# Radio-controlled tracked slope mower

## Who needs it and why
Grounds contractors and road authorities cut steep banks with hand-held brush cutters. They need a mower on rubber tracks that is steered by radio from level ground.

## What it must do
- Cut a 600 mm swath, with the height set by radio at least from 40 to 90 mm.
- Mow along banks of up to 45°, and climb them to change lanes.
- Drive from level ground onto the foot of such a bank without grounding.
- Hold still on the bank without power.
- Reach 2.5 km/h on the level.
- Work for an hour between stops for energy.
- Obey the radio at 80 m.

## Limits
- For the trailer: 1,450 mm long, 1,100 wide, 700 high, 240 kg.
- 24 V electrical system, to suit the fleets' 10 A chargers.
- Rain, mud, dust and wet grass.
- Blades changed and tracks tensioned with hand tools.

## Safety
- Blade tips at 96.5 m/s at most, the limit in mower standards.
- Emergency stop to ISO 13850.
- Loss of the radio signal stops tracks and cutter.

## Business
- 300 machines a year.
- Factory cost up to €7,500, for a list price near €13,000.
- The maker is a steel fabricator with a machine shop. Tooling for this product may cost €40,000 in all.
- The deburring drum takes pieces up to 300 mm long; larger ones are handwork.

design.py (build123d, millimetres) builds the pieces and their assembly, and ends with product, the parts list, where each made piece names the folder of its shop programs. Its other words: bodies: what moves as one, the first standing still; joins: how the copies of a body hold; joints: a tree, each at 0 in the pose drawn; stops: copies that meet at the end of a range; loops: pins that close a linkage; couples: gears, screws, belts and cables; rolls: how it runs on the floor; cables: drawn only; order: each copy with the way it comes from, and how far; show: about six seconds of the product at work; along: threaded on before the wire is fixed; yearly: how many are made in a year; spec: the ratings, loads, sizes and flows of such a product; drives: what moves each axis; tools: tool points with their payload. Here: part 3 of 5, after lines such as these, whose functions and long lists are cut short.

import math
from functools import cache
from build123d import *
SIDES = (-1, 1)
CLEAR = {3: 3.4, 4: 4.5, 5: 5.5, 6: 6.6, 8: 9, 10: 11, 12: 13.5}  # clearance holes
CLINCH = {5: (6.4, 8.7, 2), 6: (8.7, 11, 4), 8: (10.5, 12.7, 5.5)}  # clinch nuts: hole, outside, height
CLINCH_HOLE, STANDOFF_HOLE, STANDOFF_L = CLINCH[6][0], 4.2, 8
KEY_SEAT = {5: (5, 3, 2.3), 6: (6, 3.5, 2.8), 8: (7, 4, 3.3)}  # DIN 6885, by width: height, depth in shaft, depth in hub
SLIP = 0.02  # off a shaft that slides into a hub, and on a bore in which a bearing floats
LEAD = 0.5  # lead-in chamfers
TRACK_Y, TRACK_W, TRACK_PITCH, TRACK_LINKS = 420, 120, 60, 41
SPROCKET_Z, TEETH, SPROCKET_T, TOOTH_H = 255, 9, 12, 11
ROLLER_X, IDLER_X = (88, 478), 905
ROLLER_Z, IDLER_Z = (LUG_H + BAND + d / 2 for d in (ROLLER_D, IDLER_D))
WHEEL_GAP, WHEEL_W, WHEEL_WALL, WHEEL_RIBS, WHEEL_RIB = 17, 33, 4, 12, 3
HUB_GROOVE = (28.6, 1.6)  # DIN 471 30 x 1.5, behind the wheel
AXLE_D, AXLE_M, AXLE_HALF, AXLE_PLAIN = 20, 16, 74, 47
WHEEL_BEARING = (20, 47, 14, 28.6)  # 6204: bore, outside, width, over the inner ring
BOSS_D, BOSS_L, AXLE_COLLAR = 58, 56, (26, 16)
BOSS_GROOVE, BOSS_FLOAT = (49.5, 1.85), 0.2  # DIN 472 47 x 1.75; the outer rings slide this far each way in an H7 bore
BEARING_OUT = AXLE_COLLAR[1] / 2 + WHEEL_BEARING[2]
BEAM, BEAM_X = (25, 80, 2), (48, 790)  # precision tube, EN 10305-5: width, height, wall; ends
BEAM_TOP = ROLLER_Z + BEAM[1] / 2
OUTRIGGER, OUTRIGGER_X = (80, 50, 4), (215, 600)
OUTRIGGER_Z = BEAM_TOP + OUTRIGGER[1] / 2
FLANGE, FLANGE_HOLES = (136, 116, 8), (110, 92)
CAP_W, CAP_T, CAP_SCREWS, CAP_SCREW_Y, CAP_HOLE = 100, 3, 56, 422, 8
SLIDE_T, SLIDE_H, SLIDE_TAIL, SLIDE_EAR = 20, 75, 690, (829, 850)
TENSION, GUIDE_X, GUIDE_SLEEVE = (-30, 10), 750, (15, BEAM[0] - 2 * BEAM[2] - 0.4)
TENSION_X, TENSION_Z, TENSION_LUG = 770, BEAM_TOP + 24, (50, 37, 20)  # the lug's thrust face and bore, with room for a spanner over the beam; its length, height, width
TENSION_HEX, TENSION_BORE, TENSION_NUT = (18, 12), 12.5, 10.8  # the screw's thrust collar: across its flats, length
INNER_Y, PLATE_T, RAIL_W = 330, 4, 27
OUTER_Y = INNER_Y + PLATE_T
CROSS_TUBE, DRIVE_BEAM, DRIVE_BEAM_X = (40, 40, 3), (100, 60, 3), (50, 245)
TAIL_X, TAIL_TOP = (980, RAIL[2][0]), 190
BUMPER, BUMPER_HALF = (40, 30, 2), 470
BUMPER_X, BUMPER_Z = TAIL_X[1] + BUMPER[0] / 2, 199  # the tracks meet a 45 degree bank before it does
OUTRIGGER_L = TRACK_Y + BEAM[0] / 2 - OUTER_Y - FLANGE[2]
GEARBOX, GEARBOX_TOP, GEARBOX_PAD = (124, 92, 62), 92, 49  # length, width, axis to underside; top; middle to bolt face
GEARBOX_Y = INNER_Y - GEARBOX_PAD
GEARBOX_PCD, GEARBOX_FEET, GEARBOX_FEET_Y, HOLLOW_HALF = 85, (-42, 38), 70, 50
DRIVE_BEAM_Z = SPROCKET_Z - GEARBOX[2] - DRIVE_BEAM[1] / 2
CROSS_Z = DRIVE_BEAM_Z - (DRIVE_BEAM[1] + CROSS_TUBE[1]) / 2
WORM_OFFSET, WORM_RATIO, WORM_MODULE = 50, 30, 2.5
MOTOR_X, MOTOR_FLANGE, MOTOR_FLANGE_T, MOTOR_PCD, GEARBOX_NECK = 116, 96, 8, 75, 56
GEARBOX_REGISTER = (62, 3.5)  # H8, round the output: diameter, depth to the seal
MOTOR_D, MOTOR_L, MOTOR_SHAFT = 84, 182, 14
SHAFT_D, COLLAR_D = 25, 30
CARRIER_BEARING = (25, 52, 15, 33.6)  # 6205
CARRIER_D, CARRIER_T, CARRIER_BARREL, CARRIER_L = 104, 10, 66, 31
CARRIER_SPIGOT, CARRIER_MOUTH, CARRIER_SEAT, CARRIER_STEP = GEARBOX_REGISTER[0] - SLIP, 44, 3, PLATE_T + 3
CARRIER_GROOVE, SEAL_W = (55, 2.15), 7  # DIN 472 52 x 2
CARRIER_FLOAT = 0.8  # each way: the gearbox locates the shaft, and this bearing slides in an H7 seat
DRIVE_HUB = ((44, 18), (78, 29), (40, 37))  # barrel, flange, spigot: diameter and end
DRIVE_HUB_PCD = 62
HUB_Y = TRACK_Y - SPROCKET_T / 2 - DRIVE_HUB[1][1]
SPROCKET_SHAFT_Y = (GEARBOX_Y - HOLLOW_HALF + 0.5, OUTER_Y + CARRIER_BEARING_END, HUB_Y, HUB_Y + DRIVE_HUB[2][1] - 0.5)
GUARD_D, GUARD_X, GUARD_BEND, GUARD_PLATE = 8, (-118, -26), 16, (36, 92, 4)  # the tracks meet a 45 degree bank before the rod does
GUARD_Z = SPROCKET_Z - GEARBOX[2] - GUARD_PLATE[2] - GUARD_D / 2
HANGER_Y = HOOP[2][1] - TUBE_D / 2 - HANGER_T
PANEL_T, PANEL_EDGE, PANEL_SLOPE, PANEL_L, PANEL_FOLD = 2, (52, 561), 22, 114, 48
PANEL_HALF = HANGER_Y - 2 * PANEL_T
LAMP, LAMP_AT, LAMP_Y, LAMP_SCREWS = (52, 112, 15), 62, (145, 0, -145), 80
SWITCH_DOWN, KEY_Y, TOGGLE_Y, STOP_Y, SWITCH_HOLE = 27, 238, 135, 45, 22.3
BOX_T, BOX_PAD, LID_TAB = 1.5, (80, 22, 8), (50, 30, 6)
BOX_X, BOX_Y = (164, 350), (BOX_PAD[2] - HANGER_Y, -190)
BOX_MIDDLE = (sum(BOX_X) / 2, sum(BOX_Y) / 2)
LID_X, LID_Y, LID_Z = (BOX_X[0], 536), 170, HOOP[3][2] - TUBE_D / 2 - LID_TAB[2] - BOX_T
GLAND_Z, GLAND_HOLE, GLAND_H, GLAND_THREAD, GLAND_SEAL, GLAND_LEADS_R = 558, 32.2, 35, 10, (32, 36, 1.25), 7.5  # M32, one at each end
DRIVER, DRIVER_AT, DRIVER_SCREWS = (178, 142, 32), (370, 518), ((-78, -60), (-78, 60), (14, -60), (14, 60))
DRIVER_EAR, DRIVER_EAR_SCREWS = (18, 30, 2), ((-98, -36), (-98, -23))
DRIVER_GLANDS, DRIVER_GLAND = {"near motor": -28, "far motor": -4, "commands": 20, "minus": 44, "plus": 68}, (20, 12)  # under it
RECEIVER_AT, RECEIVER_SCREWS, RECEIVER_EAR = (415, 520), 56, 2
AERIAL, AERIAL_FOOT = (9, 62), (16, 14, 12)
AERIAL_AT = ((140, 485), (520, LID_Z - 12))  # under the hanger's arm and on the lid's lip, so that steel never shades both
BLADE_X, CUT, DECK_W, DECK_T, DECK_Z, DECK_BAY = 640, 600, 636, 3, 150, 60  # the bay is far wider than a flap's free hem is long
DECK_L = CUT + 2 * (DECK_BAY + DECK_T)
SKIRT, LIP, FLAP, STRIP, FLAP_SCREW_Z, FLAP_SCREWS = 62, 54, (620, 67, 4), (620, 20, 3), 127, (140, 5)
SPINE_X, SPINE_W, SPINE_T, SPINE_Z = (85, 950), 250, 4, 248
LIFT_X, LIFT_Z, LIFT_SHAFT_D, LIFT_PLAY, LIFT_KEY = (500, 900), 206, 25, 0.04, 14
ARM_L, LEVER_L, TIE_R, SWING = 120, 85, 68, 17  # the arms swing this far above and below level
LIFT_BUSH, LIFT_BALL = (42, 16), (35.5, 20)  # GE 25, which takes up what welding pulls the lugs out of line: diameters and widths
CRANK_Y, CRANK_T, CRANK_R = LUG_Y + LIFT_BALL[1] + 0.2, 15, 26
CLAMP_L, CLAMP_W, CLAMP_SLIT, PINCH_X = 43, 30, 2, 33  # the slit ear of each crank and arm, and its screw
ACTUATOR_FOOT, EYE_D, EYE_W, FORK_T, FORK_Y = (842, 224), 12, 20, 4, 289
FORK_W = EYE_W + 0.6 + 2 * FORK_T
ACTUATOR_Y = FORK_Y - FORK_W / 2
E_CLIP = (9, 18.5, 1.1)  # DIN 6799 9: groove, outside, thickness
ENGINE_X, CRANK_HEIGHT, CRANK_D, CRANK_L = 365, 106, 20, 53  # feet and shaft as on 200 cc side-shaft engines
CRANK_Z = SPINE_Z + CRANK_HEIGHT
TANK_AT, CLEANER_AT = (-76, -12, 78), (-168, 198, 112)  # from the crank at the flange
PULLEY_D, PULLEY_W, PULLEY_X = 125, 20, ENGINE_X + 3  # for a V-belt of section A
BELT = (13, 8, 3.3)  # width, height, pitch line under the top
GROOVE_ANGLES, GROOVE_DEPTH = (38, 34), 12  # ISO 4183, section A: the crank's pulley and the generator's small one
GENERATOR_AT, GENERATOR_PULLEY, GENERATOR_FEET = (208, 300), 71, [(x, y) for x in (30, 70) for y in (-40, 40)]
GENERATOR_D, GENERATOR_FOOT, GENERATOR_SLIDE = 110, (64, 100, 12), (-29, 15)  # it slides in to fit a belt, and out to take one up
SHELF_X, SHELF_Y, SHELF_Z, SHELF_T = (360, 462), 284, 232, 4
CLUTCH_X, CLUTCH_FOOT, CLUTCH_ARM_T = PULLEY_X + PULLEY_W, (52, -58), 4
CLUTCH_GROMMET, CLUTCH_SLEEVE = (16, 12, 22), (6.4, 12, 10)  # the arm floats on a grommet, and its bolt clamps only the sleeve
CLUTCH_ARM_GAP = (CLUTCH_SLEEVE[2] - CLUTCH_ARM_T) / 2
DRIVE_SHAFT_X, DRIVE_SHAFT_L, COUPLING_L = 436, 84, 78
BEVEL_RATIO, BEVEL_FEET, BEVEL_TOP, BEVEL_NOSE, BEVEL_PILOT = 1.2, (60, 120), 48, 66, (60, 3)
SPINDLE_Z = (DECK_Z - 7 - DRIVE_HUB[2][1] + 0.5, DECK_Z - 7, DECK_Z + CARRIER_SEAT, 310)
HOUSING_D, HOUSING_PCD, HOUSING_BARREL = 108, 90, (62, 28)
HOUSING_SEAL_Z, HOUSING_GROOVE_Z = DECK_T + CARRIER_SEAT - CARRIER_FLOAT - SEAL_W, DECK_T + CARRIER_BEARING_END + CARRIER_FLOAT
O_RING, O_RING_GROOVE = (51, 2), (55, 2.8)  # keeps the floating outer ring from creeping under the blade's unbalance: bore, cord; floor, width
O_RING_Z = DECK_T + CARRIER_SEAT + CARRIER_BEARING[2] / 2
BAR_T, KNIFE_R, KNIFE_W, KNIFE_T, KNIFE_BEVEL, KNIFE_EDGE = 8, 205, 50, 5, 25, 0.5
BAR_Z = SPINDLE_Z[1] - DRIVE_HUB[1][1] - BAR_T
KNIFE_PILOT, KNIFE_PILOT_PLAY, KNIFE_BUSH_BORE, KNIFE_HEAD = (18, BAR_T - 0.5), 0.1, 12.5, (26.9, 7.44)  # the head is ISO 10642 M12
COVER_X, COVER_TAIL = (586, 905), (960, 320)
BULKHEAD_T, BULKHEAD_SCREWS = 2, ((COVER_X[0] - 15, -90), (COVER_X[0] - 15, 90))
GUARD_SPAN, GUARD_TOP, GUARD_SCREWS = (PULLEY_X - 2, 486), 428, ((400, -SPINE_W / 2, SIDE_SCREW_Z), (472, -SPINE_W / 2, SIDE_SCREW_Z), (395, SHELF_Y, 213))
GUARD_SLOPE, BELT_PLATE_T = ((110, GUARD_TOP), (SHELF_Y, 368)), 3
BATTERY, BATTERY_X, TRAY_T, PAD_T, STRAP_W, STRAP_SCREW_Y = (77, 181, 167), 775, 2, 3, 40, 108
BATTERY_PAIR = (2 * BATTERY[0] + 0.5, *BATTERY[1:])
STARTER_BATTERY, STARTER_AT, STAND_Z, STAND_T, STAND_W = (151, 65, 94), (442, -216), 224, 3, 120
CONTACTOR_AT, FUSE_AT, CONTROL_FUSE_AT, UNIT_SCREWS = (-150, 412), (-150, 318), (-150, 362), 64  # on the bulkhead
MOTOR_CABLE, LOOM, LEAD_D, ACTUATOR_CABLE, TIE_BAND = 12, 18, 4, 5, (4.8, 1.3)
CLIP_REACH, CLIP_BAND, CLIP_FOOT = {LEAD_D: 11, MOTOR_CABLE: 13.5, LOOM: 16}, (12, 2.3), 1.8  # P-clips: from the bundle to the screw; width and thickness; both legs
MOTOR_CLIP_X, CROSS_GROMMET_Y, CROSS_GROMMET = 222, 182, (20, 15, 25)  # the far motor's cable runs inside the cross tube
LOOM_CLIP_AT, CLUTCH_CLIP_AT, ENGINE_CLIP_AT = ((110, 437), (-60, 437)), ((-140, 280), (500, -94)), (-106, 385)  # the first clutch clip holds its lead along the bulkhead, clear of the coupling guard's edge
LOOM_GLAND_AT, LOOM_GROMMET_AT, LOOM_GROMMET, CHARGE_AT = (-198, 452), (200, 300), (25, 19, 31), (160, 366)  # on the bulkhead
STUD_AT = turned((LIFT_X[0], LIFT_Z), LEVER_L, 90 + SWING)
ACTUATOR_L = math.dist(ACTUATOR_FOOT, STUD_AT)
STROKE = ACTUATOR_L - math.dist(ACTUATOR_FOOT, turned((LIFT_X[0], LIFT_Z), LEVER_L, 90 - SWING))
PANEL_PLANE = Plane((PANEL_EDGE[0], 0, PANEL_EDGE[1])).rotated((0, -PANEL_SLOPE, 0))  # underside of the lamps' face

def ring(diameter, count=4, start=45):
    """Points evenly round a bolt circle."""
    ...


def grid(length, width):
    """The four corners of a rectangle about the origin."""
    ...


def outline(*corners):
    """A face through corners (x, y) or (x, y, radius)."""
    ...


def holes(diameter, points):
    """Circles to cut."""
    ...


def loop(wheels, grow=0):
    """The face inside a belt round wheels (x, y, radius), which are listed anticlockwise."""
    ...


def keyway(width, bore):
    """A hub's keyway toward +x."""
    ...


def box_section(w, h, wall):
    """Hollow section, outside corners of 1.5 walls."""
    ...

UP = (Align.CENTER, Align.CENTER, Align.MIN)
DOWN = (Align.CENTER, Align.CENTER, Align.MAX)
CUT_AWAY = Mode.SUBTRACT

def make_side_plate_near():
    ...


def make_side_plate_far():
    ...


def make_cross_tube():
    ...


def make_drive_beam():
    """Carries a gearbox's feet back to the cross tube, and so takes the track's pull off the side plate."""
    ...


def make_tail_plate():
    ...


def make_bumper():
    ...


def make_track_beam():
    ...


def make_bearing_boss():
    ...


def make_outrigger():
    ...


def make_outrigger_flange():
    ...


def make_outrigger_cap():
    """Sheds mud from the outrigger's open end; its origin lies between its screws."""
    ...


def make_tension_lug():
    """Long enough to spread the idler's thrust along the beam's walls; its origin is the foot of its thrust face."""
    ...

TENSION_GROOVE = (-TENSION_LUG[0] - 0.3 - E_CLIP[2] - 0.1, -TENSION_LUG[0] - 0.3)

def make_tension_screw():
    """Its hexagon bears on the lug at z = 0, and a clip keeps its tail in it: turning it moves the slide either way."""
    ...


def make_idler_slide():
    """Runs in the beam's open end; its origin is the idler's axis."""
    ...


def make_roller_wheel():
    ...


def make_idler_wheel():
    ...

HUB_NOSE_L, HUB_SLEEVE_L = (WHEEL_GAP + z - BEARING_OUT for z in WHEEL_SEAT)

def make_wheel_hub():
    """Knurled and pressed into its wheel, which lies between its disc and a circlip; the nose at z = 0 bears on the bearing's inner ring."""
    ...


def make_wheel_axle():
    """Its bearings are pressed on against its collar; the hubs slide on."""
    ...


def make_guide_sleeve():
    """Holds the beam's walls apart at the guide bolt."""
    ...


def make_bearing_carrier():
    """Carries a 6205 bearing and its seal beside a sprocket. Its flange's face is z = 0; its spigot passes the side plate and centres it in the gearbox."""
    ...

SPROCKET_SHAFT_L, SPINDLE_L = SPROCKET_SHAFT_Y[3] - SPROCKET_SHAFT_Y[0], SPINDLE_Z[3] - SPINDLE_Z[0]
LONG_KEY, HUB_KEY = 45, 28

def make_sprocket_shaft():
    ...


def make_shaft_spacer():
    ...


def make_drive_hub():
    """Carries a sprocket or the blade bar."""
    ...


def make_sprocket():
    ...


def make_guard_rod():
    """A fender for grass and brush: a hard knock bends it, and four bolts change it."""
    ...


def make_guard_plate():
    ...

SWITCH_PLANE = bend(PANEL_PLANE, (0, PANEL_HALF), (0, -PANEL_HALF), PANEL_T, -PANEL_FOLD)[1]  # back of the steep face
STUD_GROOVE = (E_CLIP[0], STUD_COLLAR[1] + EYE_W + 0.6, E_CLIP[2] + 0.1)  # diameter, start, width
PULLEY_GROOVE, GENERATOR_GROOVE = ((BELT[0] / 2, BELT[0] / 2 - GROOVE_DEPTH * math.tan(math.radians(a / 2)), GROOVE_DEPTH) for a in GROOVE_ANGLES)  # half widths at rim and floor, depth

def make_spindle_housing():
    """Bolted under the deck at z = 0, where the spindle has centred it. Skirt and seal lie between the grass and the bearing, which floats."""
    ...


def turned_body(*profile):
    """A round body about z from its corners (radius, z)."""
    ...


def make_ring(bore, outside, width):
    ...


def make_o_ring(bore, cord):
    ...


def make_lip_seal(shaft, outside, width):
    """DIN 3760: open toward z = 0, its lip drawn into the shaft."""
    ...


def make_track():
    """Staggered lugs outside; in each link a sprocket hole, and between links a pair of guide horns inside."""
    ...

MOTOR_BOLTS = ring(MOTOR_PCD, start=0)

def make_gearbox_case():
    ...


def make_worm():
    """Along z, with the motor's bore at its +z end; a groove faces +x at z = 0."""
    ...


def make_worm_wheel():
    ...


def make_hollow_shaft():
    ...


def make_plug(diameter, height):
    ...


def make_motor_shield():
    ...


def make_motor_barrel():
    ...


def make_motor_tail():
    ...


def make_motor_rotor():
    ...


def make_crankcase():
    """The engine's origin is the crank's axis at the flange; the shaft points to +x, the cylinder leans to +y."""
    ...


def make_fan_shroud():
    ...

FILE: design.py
@cache
def make_fuel_tank():
    """Its origin is the middle of its underside."""
    with BuildPart() as tank:
        with BuildSketch():
            RectangleRounded(184, 190, 22)
        with BuildSketch(Plane.XY.offset(102)):
            RectangleRounded(184, 190, 22)
        with BuildSketch(Plane.XY.offset(126)):
            RectangleRounded(160, 150, 12)
        loft(ruled=True)
        with BuildSketch(Plane.XY.offset(126)):
            with Locations((-10, 0)):
                RectangleRounded(116, 116, 26)
        extrude(amount=-9, mode=CUT_AWAY)
        with Locations((-10, 0, 117)):
            Cone(46, 38, 5, align=UP)
            Cylinder(22, 20, align=UP)
        add([Pos(-Vector(TANK_AT)) * shape for shape in (make_crankcase(), make_fan_shroud())], mode=CUT_AWAY)
    return tank.part


@cache
def make_fuel_cap():
    with BuildPart() as cap:
        add(turned_body((22, 0), (34, 0), (32, 40, 6), (0, 41), (0, 13), (22, 13)))
        with Locations((0, 0, 6)):
            with PolarLocations(36, 12):
                Cylinder(4.5, 40, align=UP, mode=CUT_AWAY)
    return cap.part


@cache
def make_silencer():
    """With its slotted guard; its origin is the middle of its underside."""
    with BuildPart() as silencer:
        with BuildSketch():
            RectangleRounded(138, 160, 24)
        extrude(amount=74)
        chamfer(silencer.edges().group_by(Axis.Z)[-1], 16, 11)
        with Locations((-54, 0, 74)):
            with GridLocations(1, 11, 1, 10):
                Box(26, 5, 26, mode=CUT_AWAY)
        with Locations((6, -22, 74)):
            with GridLocations(14, 1, 4, 1):
                Box(6, 62, 8, mode=CUT_AWAY)
        with Locations((0, 0, 36)):
            with GridLocations(138, 30, 2, 4):
                Box(6, 12, 22, mode=CUT_AWAY)
    return silencer.part


@cache
def make_air_cleaner():
    with BuildPart() as cleaner:
        Box(62, 140, 104, align=UP)
        fillet(cleaner.edges(), 10)
        with Locations((0, 0, 96)):
            with GridLocations(1, 128, 1, 2):
                Box(24, 14, 14, align=UP)  # lid clips
        add(Pos(-Vector(CLEANER_AT)) * make_crankcase(), mode=CUT_AWAY)
    return cleaner.part


@cache
def make_starter_motor():
    with BuildPart() as starter:
        add(turned_body((0, 0), (31, 0, 5), (31, 100), (24, 112), (24, 138), (0, 138)))
        with Locations((0, 42, 16)):
            Cylinder(17, 64, align=UP)  # solenoid
            Cylinder(3, 74, align=UP)  # terminal
        with Locations((0, 0, 122)):
            Box(58, 36, 24, align=(Align.MIN, Align.CENTER, Align.CENTER))
    return starter.part


@cache
def make_crankshaft():
    r = CRANK_D / 2 - SLIP / 2
    with BuildPart() as crank:
        add(turned_body((0, -99.5), (46, -99.5), (46, -50.5), (12.5, -50.5), (12.5, 3), (r, 3), (r, CRANK_L), (4, CRANK_L), (4, CRANK_L - 25), (0, CRANK_L - 25)))
        with Locations((r - 0.5, 0, CRANK_L / 2 + 1)):
            Box(5, 4.96, 42)  # key
    return crank.part


@cache
def make_clutch_field():
    """Coil and spring brake, with the arm that holds them against turning and leaves their bearing free; the axis is x."""
    (x, y), foot = CLUTCH_FOOT, CLUTCH_ARM_GAP - CRANK_HEIGHT
    with BuildPart() as field:
        add(turned_body((20.1, 6), (60, 6, 3), (60, 66, 3), (20.1, 66), (20.1, 58), (54, 58), (54, 36), (20.1, 36)).rotate(Axis.Y, 90))
        with Locations((x - 19, y + 14, foot)):
            Box(CLUTCH_ARM_T, 56, 62 - CLUTCH_ARM_GAP, align=UP)
        with Locations((x - 4, y + 4, foot)):
            Box(34, 36, CLUTCH_ARM_T, align=UP)
        with Locations((x, y, foot)):
            Cylinder(CLUTCH_GROMMET[0] / 2, CLUTCH_ARM_T, align=UP, mode=CUT_AWAY)
    return field.part


CLUTCH_WEB = ENGINE_X + CRANK_L - CLUTCH_X + 6


@cache
def make_clutch_rotor():
    bore, socket = CRANK_D / 2, DRIVE_SHAFT_X - CLUTCH_X
    with BuildPart() as rotor:
        add(turned_body((bore, 0), (20, 0), (20, 36.3), (53, 36.3), (53, 57.7), (20, 57.7), (20, 82), (bore, 82), (bore, socket), (7.5, socket), (7.5, CLUTCH_WEB), (4.5, CLUTCH_WEB), (4.5, CLUTCH_WEB - 5), (bore, CLUTCH_WEB - 5)))
        extrude(keyway(5, CRANK_D), amount=CLUTCH_WEB - 5, mode=CUT_AWAY)
        extrude(Plane.XY.offset(socket) * keyway(6, CRANK_D), amount=40, mode=CUT_AWAY)
    return rotor.part


@cache
def make_coupling():
    """Its hubs slide back on their shafts, which leaves a gap for the belt to pass; drawn as one piece"""
    with BuildPart() as coupling:
        Cylinder(27.5, COUPLING_L, align=UP)
        with Locations((0, 0, COUPLING_L / 2)):
            with PolarLocations(27.5, 8):
                Box(6, 5, 16, mode=CUT_AWAY)  # between the jaws
        for z in (0, COUPLING_L - 30):
            with BuildSketch(Plane.XY.offset(z)):
                Circle(CRANK_D / 2)
                add(keyway(6, CRANK_D))
            extrude(amount=30, mode=CUT_AWAY)
    return coupling.part


@cache
def make_bevel_case():
    """Its origin is where the shafts cross."""
    with BuildPart() as case:
        Box(90, 90, 90)
        fillet(case.edges(), 8)
        Cylinder(32, CRANK_HEIGHT, align=DOWN)
        with BuildSketch(Plane.XY.offset(-CRANK_HEIGHT)):
            RectangleRounded(BEVEL_FEET[0] + 24, BEVEL_FEET[1] + 24, 10)
            add(holes(CLEAR[8], grid(*BEVEL_FEET)), mode=CUT_AWAY)
        extrude(amount=8)
        with Locations((0, 0, -CRANK_HEIGHT)):
            Cylinder(BEVEL_PILOT[0] / 2, BEVEL_PILOT[1], align=DOWN)
        with Locations(Plane.YZ):
            Cylinder(28, BEVEL_NOSE, align=DOWN)
            Cylinder(12.55, BEVEL_NOSE, align=DOWN, mode=CUT_AWAY)
        Box(76, 76, 72.6, mode=CUT_AWAY)
        Hole(20.05)
    return case.part


@cache
def make_bevel_wheel():
    low, socket = -CRANK_HEIGHT - 2, SPINDLE_Z[3] - CRANK_Z + 0.5
    with BuildPart() as wheel:
        add(turned_body((SHAFT_D / 2, low), (20, low), (20, -36), (36, -36), (36, -30.4), (22, -18.7), (20, -18.7), (20, BEVEL_TOP), (5.5, BEVEL_TOP), (5.5, socket), (SHAFT_D / 2, socket)))
        extrude(Plane.XY.offset(low) * keyway(8, SHAFT_D), amount=socket - low, mode=CUT_AWAY)
    return wheel.part


PINION_L = BLADE_X - (DRIVE_SHAFT_X + DRIVE_SHAFT_L + COUPLING_L - 60)


@cache
def make_bevel_pinion():
    r, collar = CRANK_D / 2 - SLIP / 2, -BEVEL_NOSE - 0.1
    with BuildPart() as pinion:
        add(turned_body((0, -PINION_L), (r, -PINION_L), (r, collar - 2), (16, collar - 2), (16, collar), (12.5, collar), (12.5, -37.9), (30, -37.9), (30, -36.4), (18.3, -22.4), (0, -22.4)))
        with Locations((r - 0.5, 0, 15 - PINION_L)):
            Box(6, 5.96, 25)  # key
    return pinion.part


@cache
def make_generator_case():
    """Its origin is the pulley's middle; the axis is x."""
    drop, r = GENERATOR_AT[1] - SHELF_Z, GENERATOR_D / 2
    with BuildPart() as case:
        add(turned_body((8.55, 18), (r, 18, 6), (r, 152, 12), (0, 152), (0, 130), (36, 130), (36, 34), (8.55, 34)).rotate(Axis.Y, 90))
        with Locations((18 + GENERATOR_FOOT[0] / 2, 0, -drop)):
            Box(*GENERATOR_FOOT, align=UP)
            Box(GENERATOR_FOOT[0], 44, 20, align=UP)
        with Locations(*[(x, y, -drop) for x, y in GENERATOR_FEET]):
            Cylinder(4, GENERATOR_FOOT[2], align=UP, mode=CUT_AWAY)
        with Locations(Plane.YZ.offset(120)):
            with PolarLocations(r, 16):
                Box(6, 6, 30, mode=CUT_AWAY)  # cooling slots
    return case.part


@cache
def make_generator_rotor():
    (top, floor, deep), rim = GENERATOR_GROOVE, GENERATOR_PULLEY / 2 + BELT[2]
    return turned_body((0, -10), (rim, -10), (rim, -top), (rim - deep, -floor), (rim - deep, floor), (rim, top), (rim, 10), (8.5, 10), (8.5, 34.3), (35, 34.3), (35, 129.7), (0, 129.7))


@cache
def make_belt():
    """Lies in the plane x = 0, with the crank's axis at the origin. Bending closes its flanks to each groove's angle."""
    width, height, up = BELT
    line = (Plane.YZ * loop([(0, 0, PULLEY_D / 2), (GENERATOR_AT[0], GENERATOR_AT[1] - CRANK_Z, GENERATOR_PULLEY / 2)])).outer_wire()
    wraps, ends = line.edges().filter_by(GeomType.CIRCLE).sort_by(SortBy.RADIUS, reverse=True), []
    with BuildPart() as belt:
        for wrap, angle in zip(wraps, GROOVE_ANGLES):
            low = width / 2 - height * math.tan(math.radians(angle / 2))
            section = outline((up, -width / 2), (up, width / 2), (up - height, low), (up - height, -low))
            ends.append([Plane(wrap @ u, x_dir=wrap @ u - wrap.arc_center, z_dir=wrap % u) * section for u in (0, 1)])
            sweep(ends[-1][0], path=wrap)
        for span in zip(ends[0], ends[1][::-1]):
            loft(span, ruled=True)
    return belt.part


@cache
def make_actuator_housing():
    """Its origin is the rear pin; the rod points to +z, the motor lies at +x."""
    with BuildPart() as housing:
        extrude(Plane.XZ * outline((-11, -12, 10), (11, -12, 10), (11, 17), (-11, 17)), amount=EYE_W / 2, both=True)
        with BuildSketch(Plane.XY.offset(16)):
            with Locations((21, 0)):
                RectangleRounded(84, 40, 14)
        extrude(amount=34)
        with BuildSketch(Plane.XY.offset(50)):
            RectangleRounded(36, 36, 7)
        extrude(amount=196)
        with Locations((0, 0, 148)):
            with PolarLocations(18, 4):
                Box(3, 7, 170, mode=CUT_AWAY)  # flutes
        with Locations((0, 0, 50)):
            Cylinder(10.1, 200, align=UP, mode=CUT_AWAY)
        Cylinder(EYE_D / 2 + 0.05, EYE_W, rotation=(90, 0, 0), mode=CUT_AWAY)
    return housing.part


@cache
def make_actuator_motor():
    return turned_body((0, 0), (20, 0), (20, 140), (0, 140))


@cache
def make_actuator_cap():
    return turned_body((0, 0), (21, 0), (21, 16, 4), (8, 16), (8, 20), (0, 20))


@cache
def make_actuator_rod():
    """Its origin is the front pin."""
    with BuildPart() as rod:
        add(turned_body((0, 50 + STROKE - ACTUATOR_L), (10, 50 + STROKE - ACTUATOR_L), (10, 10), (8, 12), (0, 12)))
        Cylinder(EYE_D / 2 + 0.05, EYE_W + 2, rotation=(90, 0, 0), mode=CUT_AWAY)
    return rod.part


@cache
def make_battery(size, terminals):
    with BuildPart() as battery:
        Box(*size, align=UP)
        fillet(battery.edges().filter_by(Axis.Z), 4)
        with BuildSketch(Plane.XY.offset(size[2] - 14)):
            Rectangle(size[0] + 2, size[1] + 2)
            RectangleRounded(size[0] - 1.6, size[1] - 1.6, 4, mode=CUT_AWAY)
        extrude(amount=1, mode=CUT_AWAY)  # lid's seam
        with Locations(*[(x, y, size[2]) for x, y in terminals]):
            Cylinder(5, 9, align=UP)
    return battery.part


BOOT_OUTLET = 12  # over the battery's top


@cache
def make_terminal_boot():
    """It is stretched over the post; the lead leaves toward +x."""
    with BuildPart() as boot:
        add(turned_body((4.6, 0), (15, 0), (14, 22, 11), (0, 22), (0, 17), (4.6, 17)))
        with Locations(Plane.YZ.shift_origin((0, 0, BOOT_OUTLET))):
            Cylinder(4.1, 16, align=UP, mode=CUT_AWAY)
    return boot.part


def eared_unit(diameter, height, thread):
    """A can on a foot with two tapped ears, and two studs."""
    with BuildPart() as unit:
        with BuildSketch():
            SlotCenterToCenter(UNIT_SCREWS, 18)
            add(holes(thread, [(s * UNIT_SCREWS / 2, 0) for s in SIDES]), mode=CUT_AWAY)
        extrude(amount=9)
        Cylinder(diameter / 2, height, align=UP)
        with Locations(*[(s * 12, 0, height) for s in SIDES]):
            Cylinder(3, 12, align=UP)
    return unit.part


@cache
def make_contactor():
    return eared_unit(50, 58, 5)


@cache
def make_fuse_holder(diameter):
    return eared_unit(diameter, 26, 5)


@cache
def make_motor_driver():
    length, height, deep = DRIVER
    with BuildPart() as driver:
        Box(length, height, deep, align=UP)
        fillet(driver.edges().filter_by(Axis.Z), 4)
        with BuildSketch(Plane.XY.offset(deep)):
            with Locations((55, 0)):
                Rectangle(50, 118)  # terminal cover
            with Locations((-32, 0)):
                Rectangle(76, 104)  # face plate
        extrude(amount=1.5)
        with Locations((-length / 2, (DRIVER_EAR_SCREWS[0][1] + DRIVER_EAR_SCREWS[1][1]) / 2)):
            Box(*DRIVER_EAR, align=(Align.MAX, Align.CENTER, Align.MIN))
        with Locations(*[Plane.XZ.location * Pos(x, deep / 2, height / 2) for x in DRIVER_GLANDS.values()]):
            Cylinder(DRIVER_GLAND[0] / 2, DRIVER_GLAND[1], align=UP)
        with Locations(*DRIVER_SCREWS, *DRIVER_EAR_SCREWS):
            Hole(CLEAR[5] / 2)
    return driver.part


@cache
def make_aerial():
    """Its foot is screwed on at z = 0, and its stub hangs toward -y."""
    (d, length), height = AERIAL, AERIAL_FOOT[2]
    with BuildPart() as aerial:
        with BuildSketch():
            RectangleRounded(*AERIAL_FOOT[:2], 3)
        extrude(amount=height)
        with Locations(Location((0, 0, height - d / 2 - 0.5), (90, 0, 0))):
            add(turned_body((0, 0), (d / 2, 0), (d / 2 - 1, length, 3), (0, length)))
        Cylinder(2.5, height - 2, align=UP, mode=CUT_AWAY)
    return aerial.part


@cache
def make_receiver():
    with BuildPart() as receiver:
        with BuildSketch():
            SlotCenterToCenter(RECEIVER_SCREWS, 12, rotation=90)
            add(holes(CLEAR[3], [(0, s * RECEIVER_SCREWS / 2) for s in SIDES]), mode=CUT_AWAY)
        extrude(amount=RECEIVER_EAR)
        Box(28, 44, 15, align=UP)
    return receiver.part


@cache
def make_lamp_base():
    with BuildPart() as base:
        with BuildSketch():
            RectangleRounded(*LAMP[:2], 4)
        extrude(amount=8)
        with BuildSketch(Plane.XY.offset(8)):
            with GridLocations(1, LAMP[1] - 12, 1, 2):
                RectangleRounded(LAMP[0], 12, 4)
        extrude(amount=LAMP[2] - 8)
        with Locations(*[(0, s * LAMP_SCREWS / 2) for s in SIDES]):
            Cylinder(2, 7, align=UP, mode=CUT_AWAY)
    return base.part


@cache
def make_lamp_lens():
    with BuildPart() as lens:
        Box(LAMP[0], LAMP[1] - 24, LAMP[2] - 8, align=UP)
        fillet(lens.edges().filter_by(Axis.Y).group_by(Axis.Z)[-1], 3)
    return lens.part


@cache
def make_switch_collar(collar, height, barrel):
    """A panel switch's bezel and threaded barrel; the panel's face is z = 0."""
    return turned_body((0, -13), (barrel / 2, -13), (barrel / 2, 0), (collar / 2, 0), (collar / 2, height, 1.2), (0, height))


@cache
def make_switch_contacts(width, length, deep):
    with BuildPart() as contacts:
        Box(width, width, 6, align=DOWN)
        with Locations((0, 0, -6)):
            with GridLocations(10, 1, 2, 1):
                Box(9.7, length, deep - 6, align=DOWN)
    return contacts.part


@cache
def make_stop_head():
    return turned_body((0, 0), (9, 0), (9, 9), (20, 9, 1.5), (20, 28, 9.5), (0, 28))


@cache
def make_switch_key():
    with BuildPart() as key:
        Cylinder(12, 8, align=UP)
        extrude(Plane.YZ * outline((-12, 8), (12, 8), (12, 32, 7), (-12, 32, 7)), amount=3, both=True)
    return key.part


@cache
def make_toggle_lever():
    return turned_body((0, 0), (6, 0), (6, 5), (2, 6), (3, 22, 2), (0, 22))


# ---- Standard parts ----

FLANGE_HEAD = {6: (10, 14.2, 1.1, 6.6, 6), 8: (13, 18, 1.2, 8.1, 8), 10: (15, 22.3, 1.5, 9.2, 10)}  # flats, flange, its edge, bolt's and nut's height


def shank(d, length):
    return turned_body((0, -length), (d / 2 - 0.6 * min(1, d / 5), -length), (d / 2, 0.6 * min(1, d / 5) - length), (d / 2, 0), (0, 0))


def hexagon(flats, height):
    with BuildPart() as head:
        with BuildSketch():
            RegularPolygon(flats / 2, 6, major_radius=False)
        extrude(amount=height)
        add(turned_body((0, 0), (flats, 0), (flats, height - flats * 0.4), (flats / 2, height), (0, height)), mode=Mode.INTERSECT)
    return head.part


def flanged_hexagon(d, height):
    flats, rim, edge = FLANGE_HEAD[d][:3]
    return hexagon(flats, height) + turned_body((0, 0), (rim / 2, 0), (rim / 2, edge), (flats / 2 - 0.5, 2 * edge), (0, 2 * edge))


@cache
def make_flange_bolt(d, length):
    with BuildPart() as bolt:
        add(flanged_hexagon(d, FLANGE_HEAD[d][3]))
        add(shank(d, length))
    return bolt.part


@cache
def make_flange_nut(d):
    with BuildPart() as nut:
        add(flanged_hexagon(d, FLANGE_HEAD[d][4]))
        Hole(d / 2)
    return nut.part


@cache
def make_countersunk_screw(length):
    """M12; the top of its head is z = 0."""
    (head, deep), r = KNIFE_HEAD, 6
    with BuildPart() as screw:
        add(turned_body((0, -length), (r - 1.2, -length), (r, 1.2 - length), (r, -deep), (head / 2 - 0.01, 0), (0, 0)))
        with BuildSketch():
            RegularPolygon(4, 6, major_radius=False)
        extrude(amount=-4.3, mode=CUT_AWAY)
    return screw.part


@cache
def make_nut(d, flats, height, collar=0):
    with BuildPart() as nut:
        add(hexagon(flats, height))
        if collar:
            with Locations((0, 0, height)):
                Cone(0.47 * flats, 0.4 * flats, collar, align=UP)
        Hole(d / 2)
    return nut.part


@cache
def make_cap_screw(d, length):
    head, key = {3: (5.5, 2.5), 4: (7, 3), 5: (8.5, 4), 8: (13, 6)}[d]
    with BuildPart() as screw:
        Cylinder(head / 2, d, align=UP)
        add(shank(d, length))
        with BuildSketch(Plane.XY.offset(d)):
            RegularPolygon(key / 2, 6, major_radius=False)
        extrude(amount=-0.55 * d, mode=CUT_AWAY)
    return screw.part


@cache
def make_clinch_nut(d=6):
    hole, outside, height = CLINCH[d]
    return turned_body((d / 2, -0.9), (hole / 2, -0.9), (hole / 2, 0), (outside / 2, 0), (outside / 2, height), (d / 2, height))


@cache
def make_standoff():
    return turned_body((0, 0), (STANDOFF_HOLE / 2, 0), (STANDOFF_HOLE / 2, STANDOFF_L), (1.5, STANDOFF_L), (1.5, 2), (0, 2))


@cache
def make_gland():
    """M32; it bears on its sealing ring at z = 0."""
    with BuildPart() as gland:
        add(hexagon(36, 7.4))
        add(turned_body((0, -GLAND_THREAD), (16, -GLAND_THREAD), (16, 0), (15.6, 0), (15.6, 11), (18, 11), (18, GLAND_H - 1, 6), (0, GLAND_H - 1)))
        Hole(12)
    return gland.part


@cache
def make_grommet(hole, bore, rim, sheet, skin=0):
    """In a sheet from z = 0 down, pushed in by its tapered lip; a blind one has a skin above."""
    r, low, lip = bore / 2, -sheet - 2, hole / 2 + 1.5
    inside = [(r, 2 - skin), (0, 2 - skin), (0, 2)] if skin else [(r, 2, 0.4)]
    return turned_body(*inside, (rim / 2, 2, 0.8), (rim / 2, 0, 0.8), (hole / 2, 0), (hole / 2, -sheet), (lip, -sheet), (hole / 2 - 0.5, low), (r, low, 0.4))


@cache
def make_p_clip(bundle):
    """Its origin is its screw; the bundle runs along y, on the -x side. Band and lining are drawn as one"""
    (width, t), reach = CLIP_BAND, CLIP_REACH[bundle]
    with BuildPart() as clip:
        with BuildSketch():
            add(outline((-reach, -width / 2), (6, -width / 2, 4), (6, width / 2, 4), (-reach, width / 2)))
            Circle(2.65, mode=CUT_AWAY)
        extrude(amount=CLIP_FOOT)
        with BuildSketch(Plane.XZ):
            with Locations((-reach, bundle / 2 + t - 0.1)):
                Circle(bundle / 2 + t - 0.2)
                Circle(bundle / 2, mode=CUT_AWAY)
        extrude(amount=width / 2, both=True)
    return clip.part


@cache
def make_tube_plug():
    """Its head lies on z = 0."""
    w, h, wall = BUMPER
    with BuildPart() as plug:
        with BuildSketch():
            RectangleRounded(w, h, 1.5 * wall)
        extrude(amount=4)
        chamfer(plug.edges().group_by(Axis.Z)[-1], 2)
        extrude(box_section(w - 2 * wall, h - 2 * wall, wall), amount=12, dir=(0, 0, -1))
    return plug.part

@cache
def make_cable_tie(side, corner, cable):
    """Round a square bar about z, and a cable that lies on its +x face."""
    (width, t), c = TIE_BAND, side / 2 - corner
    wheels = [(c, -c, corner), ((side + cable) / 2, 0, cable / 2), (c, c, corner), (-c, c, corner), (-c, -c, corner)]
    with BuildPart() as tie:
        extrude(loop(wheels, t) - loop(wheels), amount=width / 2, both=True)
        with Locations((side / 2 + cable + 0.3, 0)):
            Box(5, 7, width + 3, align=(Align.MIN, Align.CENTER, Align.CENTER))
    return tie.part


@cache
def make_circlip(outside, wide, t):
    with BuildPart() as clip:
        with BuildSketch():
            Circle(outside / 2)
            Circle(outside / 2 - wide, mode=CUT_AWAY)
            with Locations((outside / 2, 0)):
                Rectangle(3 * wide, 10, mode=CUT_AWAY)
        extrude(amount=t)
    return clip.part


@cache
def make_e_clip():
    groove, outside, t = E_CLIP
    with BuildPart() as clip:
        with BuildSketch():
            Circle(outside / 2)
            Circle(groove / 2, mode=CUT_AWAY)
            with Locations((outside / 2, 0)):
                Rectangle(outside, 0.85 * groove, mode=CUT_AWAY)
        extrude(amount=t)
    return clip.part


PIN_GROOVE = -FORK_W - 0.6


@cache
def make_grooved_pin():
    r, floor, (a, b) = EYE_D / 2 - 0.02, E_CLIP[0] / 2, (PIN_GROOVE - STUD_GROOVE[2], PIN_GROOVE)
    return turned_body((0, b - 4), (r, b - 4), (r, a), (floor, a), (floor, b), (r, b), (r, 0), (8.5, 0), (8.5, 2.5), (0, 2.5))


@cache
def make_bush_ring():
    """The outer ring of a spherical plain bearing, about its middle."""
    with BuildPart() as race:
        Cylinder(LIFT_BUSH[0] / 2, LIFT_BUSH[1])
        Sphere(LIFT_BALL[0] / 2 + 0.05, mode=CUT_AWAY)
    return race.part


@cache
def make_bush_ball():
    with BuildPart() as ball:
        Sphere(LIFT_BALL[0] / 2)
        Cylinder(LIFT_BALL[0], LIFT_BALL[1], mode=Mode.INTERSECT)
        Hole(LIFT_SHAFT_D / 2)
    return ball.part


@cache
def make_key(width, length):
    """Lies along z from 0, its underside on x = 0."""
    with BuildPart() as key:
        Box(KEY_SEAT[width][0], width, length, align=(Align.MIN, Align.CENTER, Align.MIN))
    return key.part


@cache
def make_round_ended_key(width, length):
    """Lies along x about the origin, its underside on z = 0."""
    with BuildPart() as key:
        with BuildSketch():
            SlotOverall(length, width)
        extrude(amount=KEY_SEAT[width][0])
        chamfer(key.edges().group_by(Axis.Z)[0] + key.edges().group_by(Axis.Z)[-1], 0.3)
    return key.part


# ---- Places ----

def at(point, up=(0, 0, 1), x=None):
    """A place whose z axis points along up."""
    return Plane(point, x_dir=x, z_dir=up).location


def side(s, x, y, z):
    """A place on side s whose z axis points outward."""
    return at((x, s * y, z), (0, s, 0), (1, 0, 0))


def along(x, y, z):
    """A place whose z axis points to the cover end, and its x axis down."""
    return at((x, y, z), (1, 0, 0), (0, 0, -1))


def on_flank(point, out=0):
    """A place on a side wall, this far out from it, whose z axis points away from the middle."""
    return at(point, (0, point[1], 0)) * Pos(0, 0, out)


def keyed(place, width, shaft, z):
    """Where a key lies in a shaft."""
    return place * Pos(shaft / 2 - KEY_SEAT[width][1], 0, z)


def foam_round(x, y, z, length, width, height):
    """Two pads each on the tray's lips, on the strap's legs and under its top."""
    return [
        *[at((x + s * length / 2, y, z + 9), (s, 0, 0), (0, 1, 0)) for s in SIDES],
        *[at((x, y + s * width / 2, z + height - 30), (0, s, 0), (1, 0, 0)) for s in SIDES],
        *[Pos(x, y + s * width / 4, z + height) for s in SIDES]]


FLIP = Rot(180, 0, 0)
AXLES = [(s, x, z) for s in SIDES for x, z in ((ROLLER_X[0], ROLLER_Z), (ROLLER_X[1], ROLLER_Z), (IDLER_X, IDLER_Z))]
WHEEL_ENDS = [(x, at((x, s * TRACK_Y, z), (0, e, 0), (1, 0, 0))) for s, x, z in AXLES for e in SIDES]
OUTRIGGERS = [(s, x) for s in SIDES for x in OUTRIGGER_X]
GEARBOXES = [Pos(0, s * GEARBOX_Y, SPROCKET_Z) for s in SIDES]
WORMS = [along(0, s * GEARBOX_Y, SPROCKET_Z + WORM_OFFSET) for s in SIDES]
MOTORS = [worm * Pos(0, 0, MOTOR_X) for worm in WORMS]
CARRIERS, HOUSING = [side(s, 0, OUTER_Y, SPROCKET_Z) for s in SIDES], Pos(BLADE_X, 0, DECK_Z - DECK_T)
CARRIER_BEARINGS = [*[p * Pos(0, 0, CARRIER_SEAT) for p in CARRIERS], Pos(BLADE_X, 0, SPINDLE_Z[2])]
CARRIER_SEALS = [*[p * Pos(0, 0, CARRIER_L - SEAL_W - LEAD) for p in CARRIERS], HOUSING * Pos(0, 0, HOUSING_SEAL_Z + SEAL_W) * FLIP]
TENSIONERS = [along(TENSION_X + 0.1, s * TRACK_Y, TENSION_Z) for s in SIDES]
SPROCKET_SHAFTS = [side(s, 0, SPROCKET_SHAFT_Y[0], SPROCKET_Z) for s in SIDES]
SPINDLE = Pos(BLADE_X, 0, SPINDLE_Z[0])
DRIVE_HUBS = [*[side(s, 0, HUB_Y, SPROCKET_Z) for s in SIDES], Pos(BLADE_X, 0, SPINDLE_Z[1]) * FLIP]
SHAFT_ENDS = [*[hub * Pos(0, 0, DRIVE_HUB[2][1]) for hub in DRIVE_HUBS], *[side(s, 0, GEARBOX_Y - HOLLOW_HALF, SPROCKET_Z) * FLIP for s in SIDES]]
ARM_WAY = (-math.cos(math.radians(SWING)), 0, -math.sin(math.radians(SWING)))
LIFT_SHAFTS = [at((x, 0, LIFT_Z), (0, -1, 0), ARM_WAY) for x in LIFT_X]
LIFT_ENDS = [(s, x) for x in LIFT_X for s in SIDES]
LIFT_PLATES = [p * Pos(0, 0, -s * (CRANK_Y + CRANK_T / 2)) for p in LIFT_SHAFTS for s in SIDES]
PINCH_SCREWS = [p * Pos(-PINCH_X, -CLAMP_W / 2) * Rot(90, 0, 0) for p in LIFT_PLATES]
ROD_WAY = Vector(STUD_AT[0] - ACTUATOR_FOOT[0], 0, STUD_AT[1] - ACTUATOR_FOOT[1]).normalized()
ACTUATOR = at((ACTUATOR_FOOT[0], -ACTUATOR_Y, ACTUATOR_FOOT[1]), ROD_WAY, (ROD_WAY.Z, 0, -ROD_WAY.X))
FOOT_PIN, STUD = side(1, ACTUATOR_FOOT[0], FORK_W / 2 - ACTUATOR_Y, ACTUATOR_FOOT[1]), side(1, STUD_AT[0], -CRANK_Y, STUD_AT[1])
ENGINE, BEVEL = Pos(ENGINE_X, 0, CRANK_Z), Pos(BLADE_X, 0, CRANK_Z)
DRIVE_SHAFT = along(DRIVE_SHAFT_X, 0, CRANK_Z)
KNIVES = [Pos(BLADE_X + s * KNIFE_R, 0, BAR_Z) * Rot(0, 0, 90 - 90 * s) for s in SIDES]
FLAPS = [at((BLADE_X + s * DECK_L / 2, 0, FLAP_SCREW_Z), (s, 0, 0), (0, s, 0)) for s in SIDES]
LAMPS = [PANEL_PLANE.location * Pos(LAMP_AT, y, PANEL_T) for y in LAMP_Y]
KEY, TOGGLE, STOP = (SWITCH_PLANE.location * Pos(PANEL_HALF + y, SWITCH_DOWN, PANEL_T) for y in (KEY_Y, TOGGLE_Y, STOP_Y))
GLANDS = [*[at((x, BOX_MIDDLE[1], GLAND_Z), (s, 0, 0), (0, 0, 1)) for s, x in zip(SIDES, BOX_X)], at((COVER_X[0], *LOOM_GLAND_AT), (-1, 0, 0), (0, 0, 1))]
AERIALS = [at((x, y, z), (0, 1, 0), (-1, 0, 0)) for (x, z), y in zip(AERIAL_AT, (-HANGER_Y, 1 + BOX_T - LID_Y))]
CHARGE_SOCKET = along(COVER_X[0], *CHARGE_AT) * FLIP
BATTERY_POSTS, STARTER_POSTS = ((0, -74), (0, 74)), ((-60, -16), (60, -16))
BATTERY_Z, STARTER_Z = (z + TRAY_T + PAD_T for z in (SPINE_Z, STAND_Z))
BATTERIES = [(BATTERY_X + s * (BATTERY_PAIR[0] - BATTERY[0]) / 2, 0, BATTERY_Z) for s in SIDES]
POSTS = [Pos(x, y, z + BATTERY[2]) * Rot(0, 0, math.copysign(90, y)) for (x, _, z), s in zip(BATTERIES, (1, -1)) for _, y in BATTERY_POSTS[::s]]  # +24 V, the link's two ends, 0 V
STARTER_POST = Pos(*STARTER_AT, STARTER_Z + STARTER_BATTERY[2]) * Pos(*STARTER_POSTS[0]) * Rot(0, 0, 180)
ACTUATOR_TIE = ACTUATOR * Pos(0, 0, 228) * Rot(0, 0, 90)
BULKHEAD_BACK = COVER_X[0] + BULKHEAD_T
CROSS_GROMMETS = [Pos(OUTRIGGER_X[0], s * CROSS_GROMMET_Y, CROSS_Z + CROSS_TUBE[1] / 2) for s in SIDES]
MOTOR_CLIPS = [Pos(MOTOR_CLIP_X, s * (INNER_Y - DRIVE_BEAM[0] / 2), DRIVE_BEAM_Z + DRIVE_BEAM[1] / 2) * Rot(0, 0, 180 - 30 * s) for s in SIDES]
LOOM_CLIPS = [along(BULKHEAD_BACK, y, z) for y, z in LOOM_CLIP_AT]
LEAD_CLIPS = [at((COVER_X[0], *CLUTCH_CLIP_AT[0]), (-1, 0, 0), (0, 0, 1)), Pos(*CLUTCH_CLIP_AT[1], SPINE_Z) * Rot(0, 0, 90), at((GUARD_SPAN[0] - BELT_PLATE_T, *ENGINE_CLIP_AT), (-1, 0, 0), (0, 1, 0))]
CLIPS = list(zip(MOTOR_CLIPS + LOOM_CLIPS + LEAD_CLIPS, (*[DRIVE_BEAM[2]] * 2, *[BULKHEAD_T] * 3, SPINE_T, BELT_PLATE_T)))  # and the sheet under each

if __name__ == "__main__":
    assembly = Compound(children=[
        Pos(0, -INNER_Y, 0) * make_side_plate_near(),  # Side plate near-1
        Pos(0, INNER_Y, 0) * make_side_plate_far(),  # Side plate far-1
        side(-1, OUTRIGGER_X[0], 0, CROSS_Z) * make_cross_tube(),  # Cross tube-1
        *[Pos(0, s * (INNER_Y - DRIVE_BEAM[0] / 2), DRIVE_BEAM_Z) * make_drive_beam() for s in SIDES],  # Drive beam
        *[p * make_grommet(*CROSS_GROMMET, CROSS_TUBE[2]) for p in CROSS_GROMMETS],  # Tube grommet
        *[p * make_p_clip(MOTOR_CABLE) for p in MOTOR_CLIPS],  # Cable clip
        *[p * make_p_clip(LOOM) for p in LOOM_CLIPS],  # Loom clip
        *[p * make_p_clip(LEAD_D) for p in LEAD_CLIPS],  # Lead clip
        *[p * Pos(0, 0, CLIP_FOOT) * make_cap_screw(5, 8) for p, _ in CLIPS],  # Clip screw
        *[p * Pos(0, 0, -t) * FLIP * make_clinch_nut(5) for p, t in CLIPS],  # Clip nut
        Pos(0, 0, TAIL_TOP - PLATE_T) * make_tail_plate(),  # Tail plate-1
        side(-1, BUMPER_X, 0, BUMPER_Z) * make_bumper(),  # Bumper-1
        *[side(s, BUMPER_X, BUMPER_HALF, BUMPER_Z) * make_tube_plug() for s in SIDES],  # Bumper plug

        *[Pos(0, s * TRACK_Y, ROLLER_Z) * make_track_beam() for s in SIDES],  # Track beam
        *[side(s, x, TRACK_Y, z) * make_bearing_boss() for s, x, z in AXLES],  # Bearing boss
        *[at((x, s * (OUTER_Y + FLANGE[2] + OUTRIGGER_L / 2), OUTRIGGER_Z), (0, s, 0), (-s, 0, 0)) * make_outrigger() for s, x in OUTRIGGERS],  # Outrigger
        *[side(s, x, OUTER_Y, OUTRIGGER_Z) * make_outrigger_flange() for s, x in OUTRIGGERS],  # Outrigger flange
        *[side(s, x + dx, INNER_Y, OUTRIGGER_Z + dz) * FLIP * make_flange_bolt(8, 16) for s, x in OUTRIGGERS for dx, dz in grid(*FLANGE_HOLES)],  # Outrigger bolt
        *[Pos(x, s * CAP_SCREW_Y, BEAM_TOP + OUTRIGGER[1]) * Rot(0, 0, 90 - 90 * s) * make_outrigger_cap() for s, x in OUTRIGGERS],  # Outrigger cap
        *[Pos(x + e * CAP_SCREWS / 2, s * CAP_SCREW_Y, BEAM_TOP + OUTRIGGER[1] + CAP_T) * make_flange_bolt(6, 12) for s, x in OUTRIGGERS for e in SIDES],  # Cap bolt
        *[Pos(x + e * CAP_SCREWS / 2, s * CAP_SCREW_Y, BEAM_TOP + OUTRIGGER[1] - OUTRIGGER[2]) * FLIP * make_clinch_nut() for s, x in OUTRIGGERS for e in SIDES],  # Cap nut
        *[side(-1, TENSION_X, -s * TRACK_Y, BEAM_TOP) * make_tension_lug() for s in SIDES],  # Tension lug
        *[side(-1, IDLER_X, -s * TRACK_Y, IDLER_Z) * make_idler_slide() for s in SIDES],  # Idler slide
        *[p * make_tension_screw() for p in TENSIONERS],  # Tension screw
        *[p * Pos(0, 0, TENSION_GROOVE[0] + 0.05) * make_e_clip() for p in TENSIONERS],  # Tension clip
        *[along(SLIDE_EAR[0] - TENSION_NUT, s * TRACK_Y, TENSION_Z) * make_nut(12, 18, TENSION_NUT) for s in SIDES],  # Tension nut
        *[side(s, GUIDE_X, TRACK_Y - GUIDE_SLEEVE[1] / 2, ROLLER_Z) * make_guide_sleeve() for s in SIDES],  # Guide sleeve
        *[side(s, GUIDE_X, TRACK_Y + BEAM[0] / 2, ROLLER_Z) * make_flange_bolt(10, 40) for s in SIDES],  # Guide bolt
        *[side(s, GUIDE_X, TRACK_Y - BEAM[0] / 2, ROLLER_Z) * FLIP * make_flange_nut(10) for s in SIDES],  # Guide nut
        *[side(s, x, TRACK_Y, z) * make_wheel_axle() for s, x, z in AXLES],  # Wheel axle
        *[p * Pos(0, 0, AXLE_COLLAR[1] / 2) * make_ring(WHEEL_BEARING[0], WHEEL_BEARING[3], WHEEL_BEARING[2]) for _, p in WHEEL_ENDS],  # Wheel bearing inner
        *[p * Pos(0, 0, AXLE_COLLAR[1] / 2) * make_ring(WHEEL_BEARING[3] + 0.6, *WHEEL_BEARING[1:3]) for _, p in WHEEL_ENDS],  # Wheel bearing outer
        *[p * Pos(0, 0, BEARING_OUT + BOSS_FLOAT + 0.05) * make_circlip(BOSS_GROOVE[0], 4.4, 1.75) for _, p in WHEEL_ENDS],  # Wheel circlip
        *[p * Pos(0, 0, BEARING_OUT) * make_wheel_hub() for _, p in WHEEL_ENDS],  # Wheel hub
        *[p * Pos(0, 0, BEARING_OUT + HUB_NOSE_L - 1.55) * make_circlip(HUB_GROOVE[0] + 7, 3.5, 1.5) for _, p in WHEEL_ENDS],  # Hub circlip
        *[p * Pos(0, 0, WHEEL_GAP) * make_roller_wheel() for x, p in WHEEL_ENDS if x != IDLER_X],  # Roller wheel
        *[p * Pos(0, 0, WHEEL_GAP) * make_idler_wheel() for x, p in WHEEL_ENDS if x == IDLER_X],  # Idler wheel
        *[p * Pos(0, 0, WHEEL_GAP + WHEEL_W) * make_ring(17, 30, 3) for _, p in WHEEL_ENDS],  # Axle washer
        *[p * Pos(0, 0, WHEEL_GAP + WHEEL_W + 3) * make_nut(AXLE_M, 24, 14.8, 4.8) for _, p in WHEEL_ENDS],  # Axle nut
        *[Pos(0, s * TRACK_Y, 0) * make_track() for s in SIDES],  # Track

        *[p * make_gearbox_case() for p in GEARBOXES],  # Gearbox case
        *[p * make_worm() for p in WORMS],  # Worm
        *[p * side(1, 0, 0, 0) * make_worm_wheel() for p in GEARBOXES],  # Worm wheel
        *[p * side(1, 0, 0, 0) * make_hollow_shaft() for p in GEARBOXES],  # Hollow shaft
        *[p * side(e, 0, 22, 0) * make_ring(40, 68, 15) for p in GEARBOXES for e in SIDES],  # Output bearing
        *[p * side(e, 0, GEARBOX_PAD - GEARBOX_REGISTER[1] - 8, 0) * make_lip_seal(40, GEARBOX_REGISTER[0], 8) for p in GEARBOXES for e in SIDES],  # Output seal
        *[p * Pos(0, 0, z) * make_ring(25, 47, 12) for p in WORMS for z in (-56, 44)],  # Worm bearing
        *[p * Pos(0, 0, 62) * make_lip_seal(25, 47, 7) for p in WORMS],  # Worm seal
        *[p * Pos(0, 0, -GEARBOX[0] / 2) * make_plug(47, 5.8) for p in WORMS],  # Worm cap
        *[p * side(e, -18, GEARBOX[1] / 2 - 4, 65) * make_plug(28, 3.5) for p in GEARBOXES for e in SIDES],  # Oil plug
        *[p * make_motor_shield() for p in MOTORS],  # Motor shield
        *[p * make_motor_barrel() for p in MOTORS],  # Motor barrel
        *[p * Pos(0, 0, MOTOR_L - 16) * make_motor_tail() for p in MOTORS],  # Motor tail
        *[p * Pos(0, 0, 32) * make_ring(44, 76, 74) for p in MOTORS],  # Motor stator
        *[p * Pos(0, 0, 106) * make_ring(30, 70, 1.6) for p in MOTORS],  # Hall sensor ring
        *[p * Pos(0, 0, z) * make_ring(15, 35, 11) for p in MOTORS for z in (12, 112)],  # Motor bearing
        *[p * Pos(0, 0, 123) * make_ring(15.4, 74, 36) for p in MOTORS],  # Motor brake
        *[p * make_motor_rotor() for p in MOTORS],  # Motor rotor
        *[p * Pos(x, y, -MOTOR_FLANGE_T) * FLIP * make_flange_bolt(6, 20) for p in MOTORS for x, y in MOTOR_BOLTS],  # Motor bolt

        *[p * make_bearing_carrier() for p in CARRIERS],  # Bearing carrier
        HOUSING * make_spindle_housing(),  # Spindle housing-1
        HOUSING * Pos(0, 0, O_RING_Z) * make_o_ring(*O_RING),  # Spindle O-ring-1
        *[p * make_ring(CARRIER_BEARING[0], CARRIER_BEARING[3], CARRIER_BEARING[2]) for p in CARRIER_BEARINGS],  # Carrier bearing inner
        *[p * make_ring(CARRIER_BEARING[3] + 0.6, *CARRIER_BEARING[1:3]) for p in CARRIER_BEARINGS],  # Carrier bearing outer
        *[p * Pos(0, 0, CARRIER_BEARING[2] + CARRIER_FLOAT + 0.05) * make_circlip(CARRIER_GROOVE[0], 4.7, 2) for p in CARRIER_BEARINGS],  # Carrier circlip
        *[p * make_lip_seal(COLLAR_D, CARRIER_BEARING[1], SEAL_W) for p in CARRIER_SEALS],  # Carrier seal
        *[p * Pos(x, y, CARRIER_T) * make_cap_screw(8, 25) for p in CARRIERS for x, y in ring(GEARBOX_PCD)],  # Carrier screw
        *[p * Pos(GEARBOX_FEET[1], e * GEARBOX_FEET_Y / 2, -GEARBOX[2] - DRIVE_BEAM[2]) * FLIP * make_flange_bolt(8, 16) for p in GEARBOXES for e in SIDES],  # Gearbox bolt
        *[HOUSING * Pos(x, y, -CARRIER_T) * FLIP * make_flange_bolt(8, 20) for x, y in ring(HOUSING_PCD)],  # Carrier bolt
        *[HOUSING * Pos(x, y, DECK_T) * make_clinch_nut(8) for x, y in ring(HOUSING_PCD)],  # Carrier nut
        *[p * make_sprocket_shaft() for p in SPROCKET_SHAFTS],  # Sprocket shaft
        *[side(s, 0, GEARBOX_Y + HOLLOW_HALF, SPROCKET_Z) * make_shaft_spacer() for s in SIDES],  # Shaft spacer
        *[keyed(p, 8, SHAFT_D, z) * make_key(8, LONG_KEY) for p, z in [*[(p, 0.5) for p in SPROCKET_SHAFTS], (SPINDLE, SPINDLE_L - LONG_KEY - 0.5)]],  # Gearbox key
        *[keyed(p, 8, SHAFT_D, z) * make_key(8, HUB_KEY) for p, z in [*[(p, SPROCKET_SHAFT_L - HUB_KEY - 0.5) for p in SPROCKET_SHAFTS], (SPINDLE, 0.5)]],  # Hub key
        *[p * make_drive_hub() for p in DRIVE_HUBS],  # Drive hub
        *[p * make_ring(10.5, 30, 2.5) for p in SHAFT_ENDS],  # End washer
        *[p * Pos(0, 0, 2.5) * make_flange_bolt(10, 20) for p in SHAFT_ENDS],  # End bolt
        *[p * Pos(0, 0, DRIVE_HUB[1][1]) * make_sprocket() for p in DRIVE_HUBS[:2]],  # Sprocket
        *[p * Pos(x, y, DRIVE_HUB[1][1] + t) * make_flange_bolt(8, 20) for p, t in zip(DRIVE_HUBS, (SPROCKET_T, SPROCKET_T, BAR_T)) for x, y in ring(DRIVE_HUB_PCD)],  # Hub bolt
        Pos(0, 0, GUARD_Z) * make_guard_rod(),  # Guard rod-1
        *[p * Pos(GEARBOX_FEET[0], 0, -GEARBOX[2] - GUARD_PLATE[2]) * make_guard_plate() for p in GEARBOXES],  # Guard plate
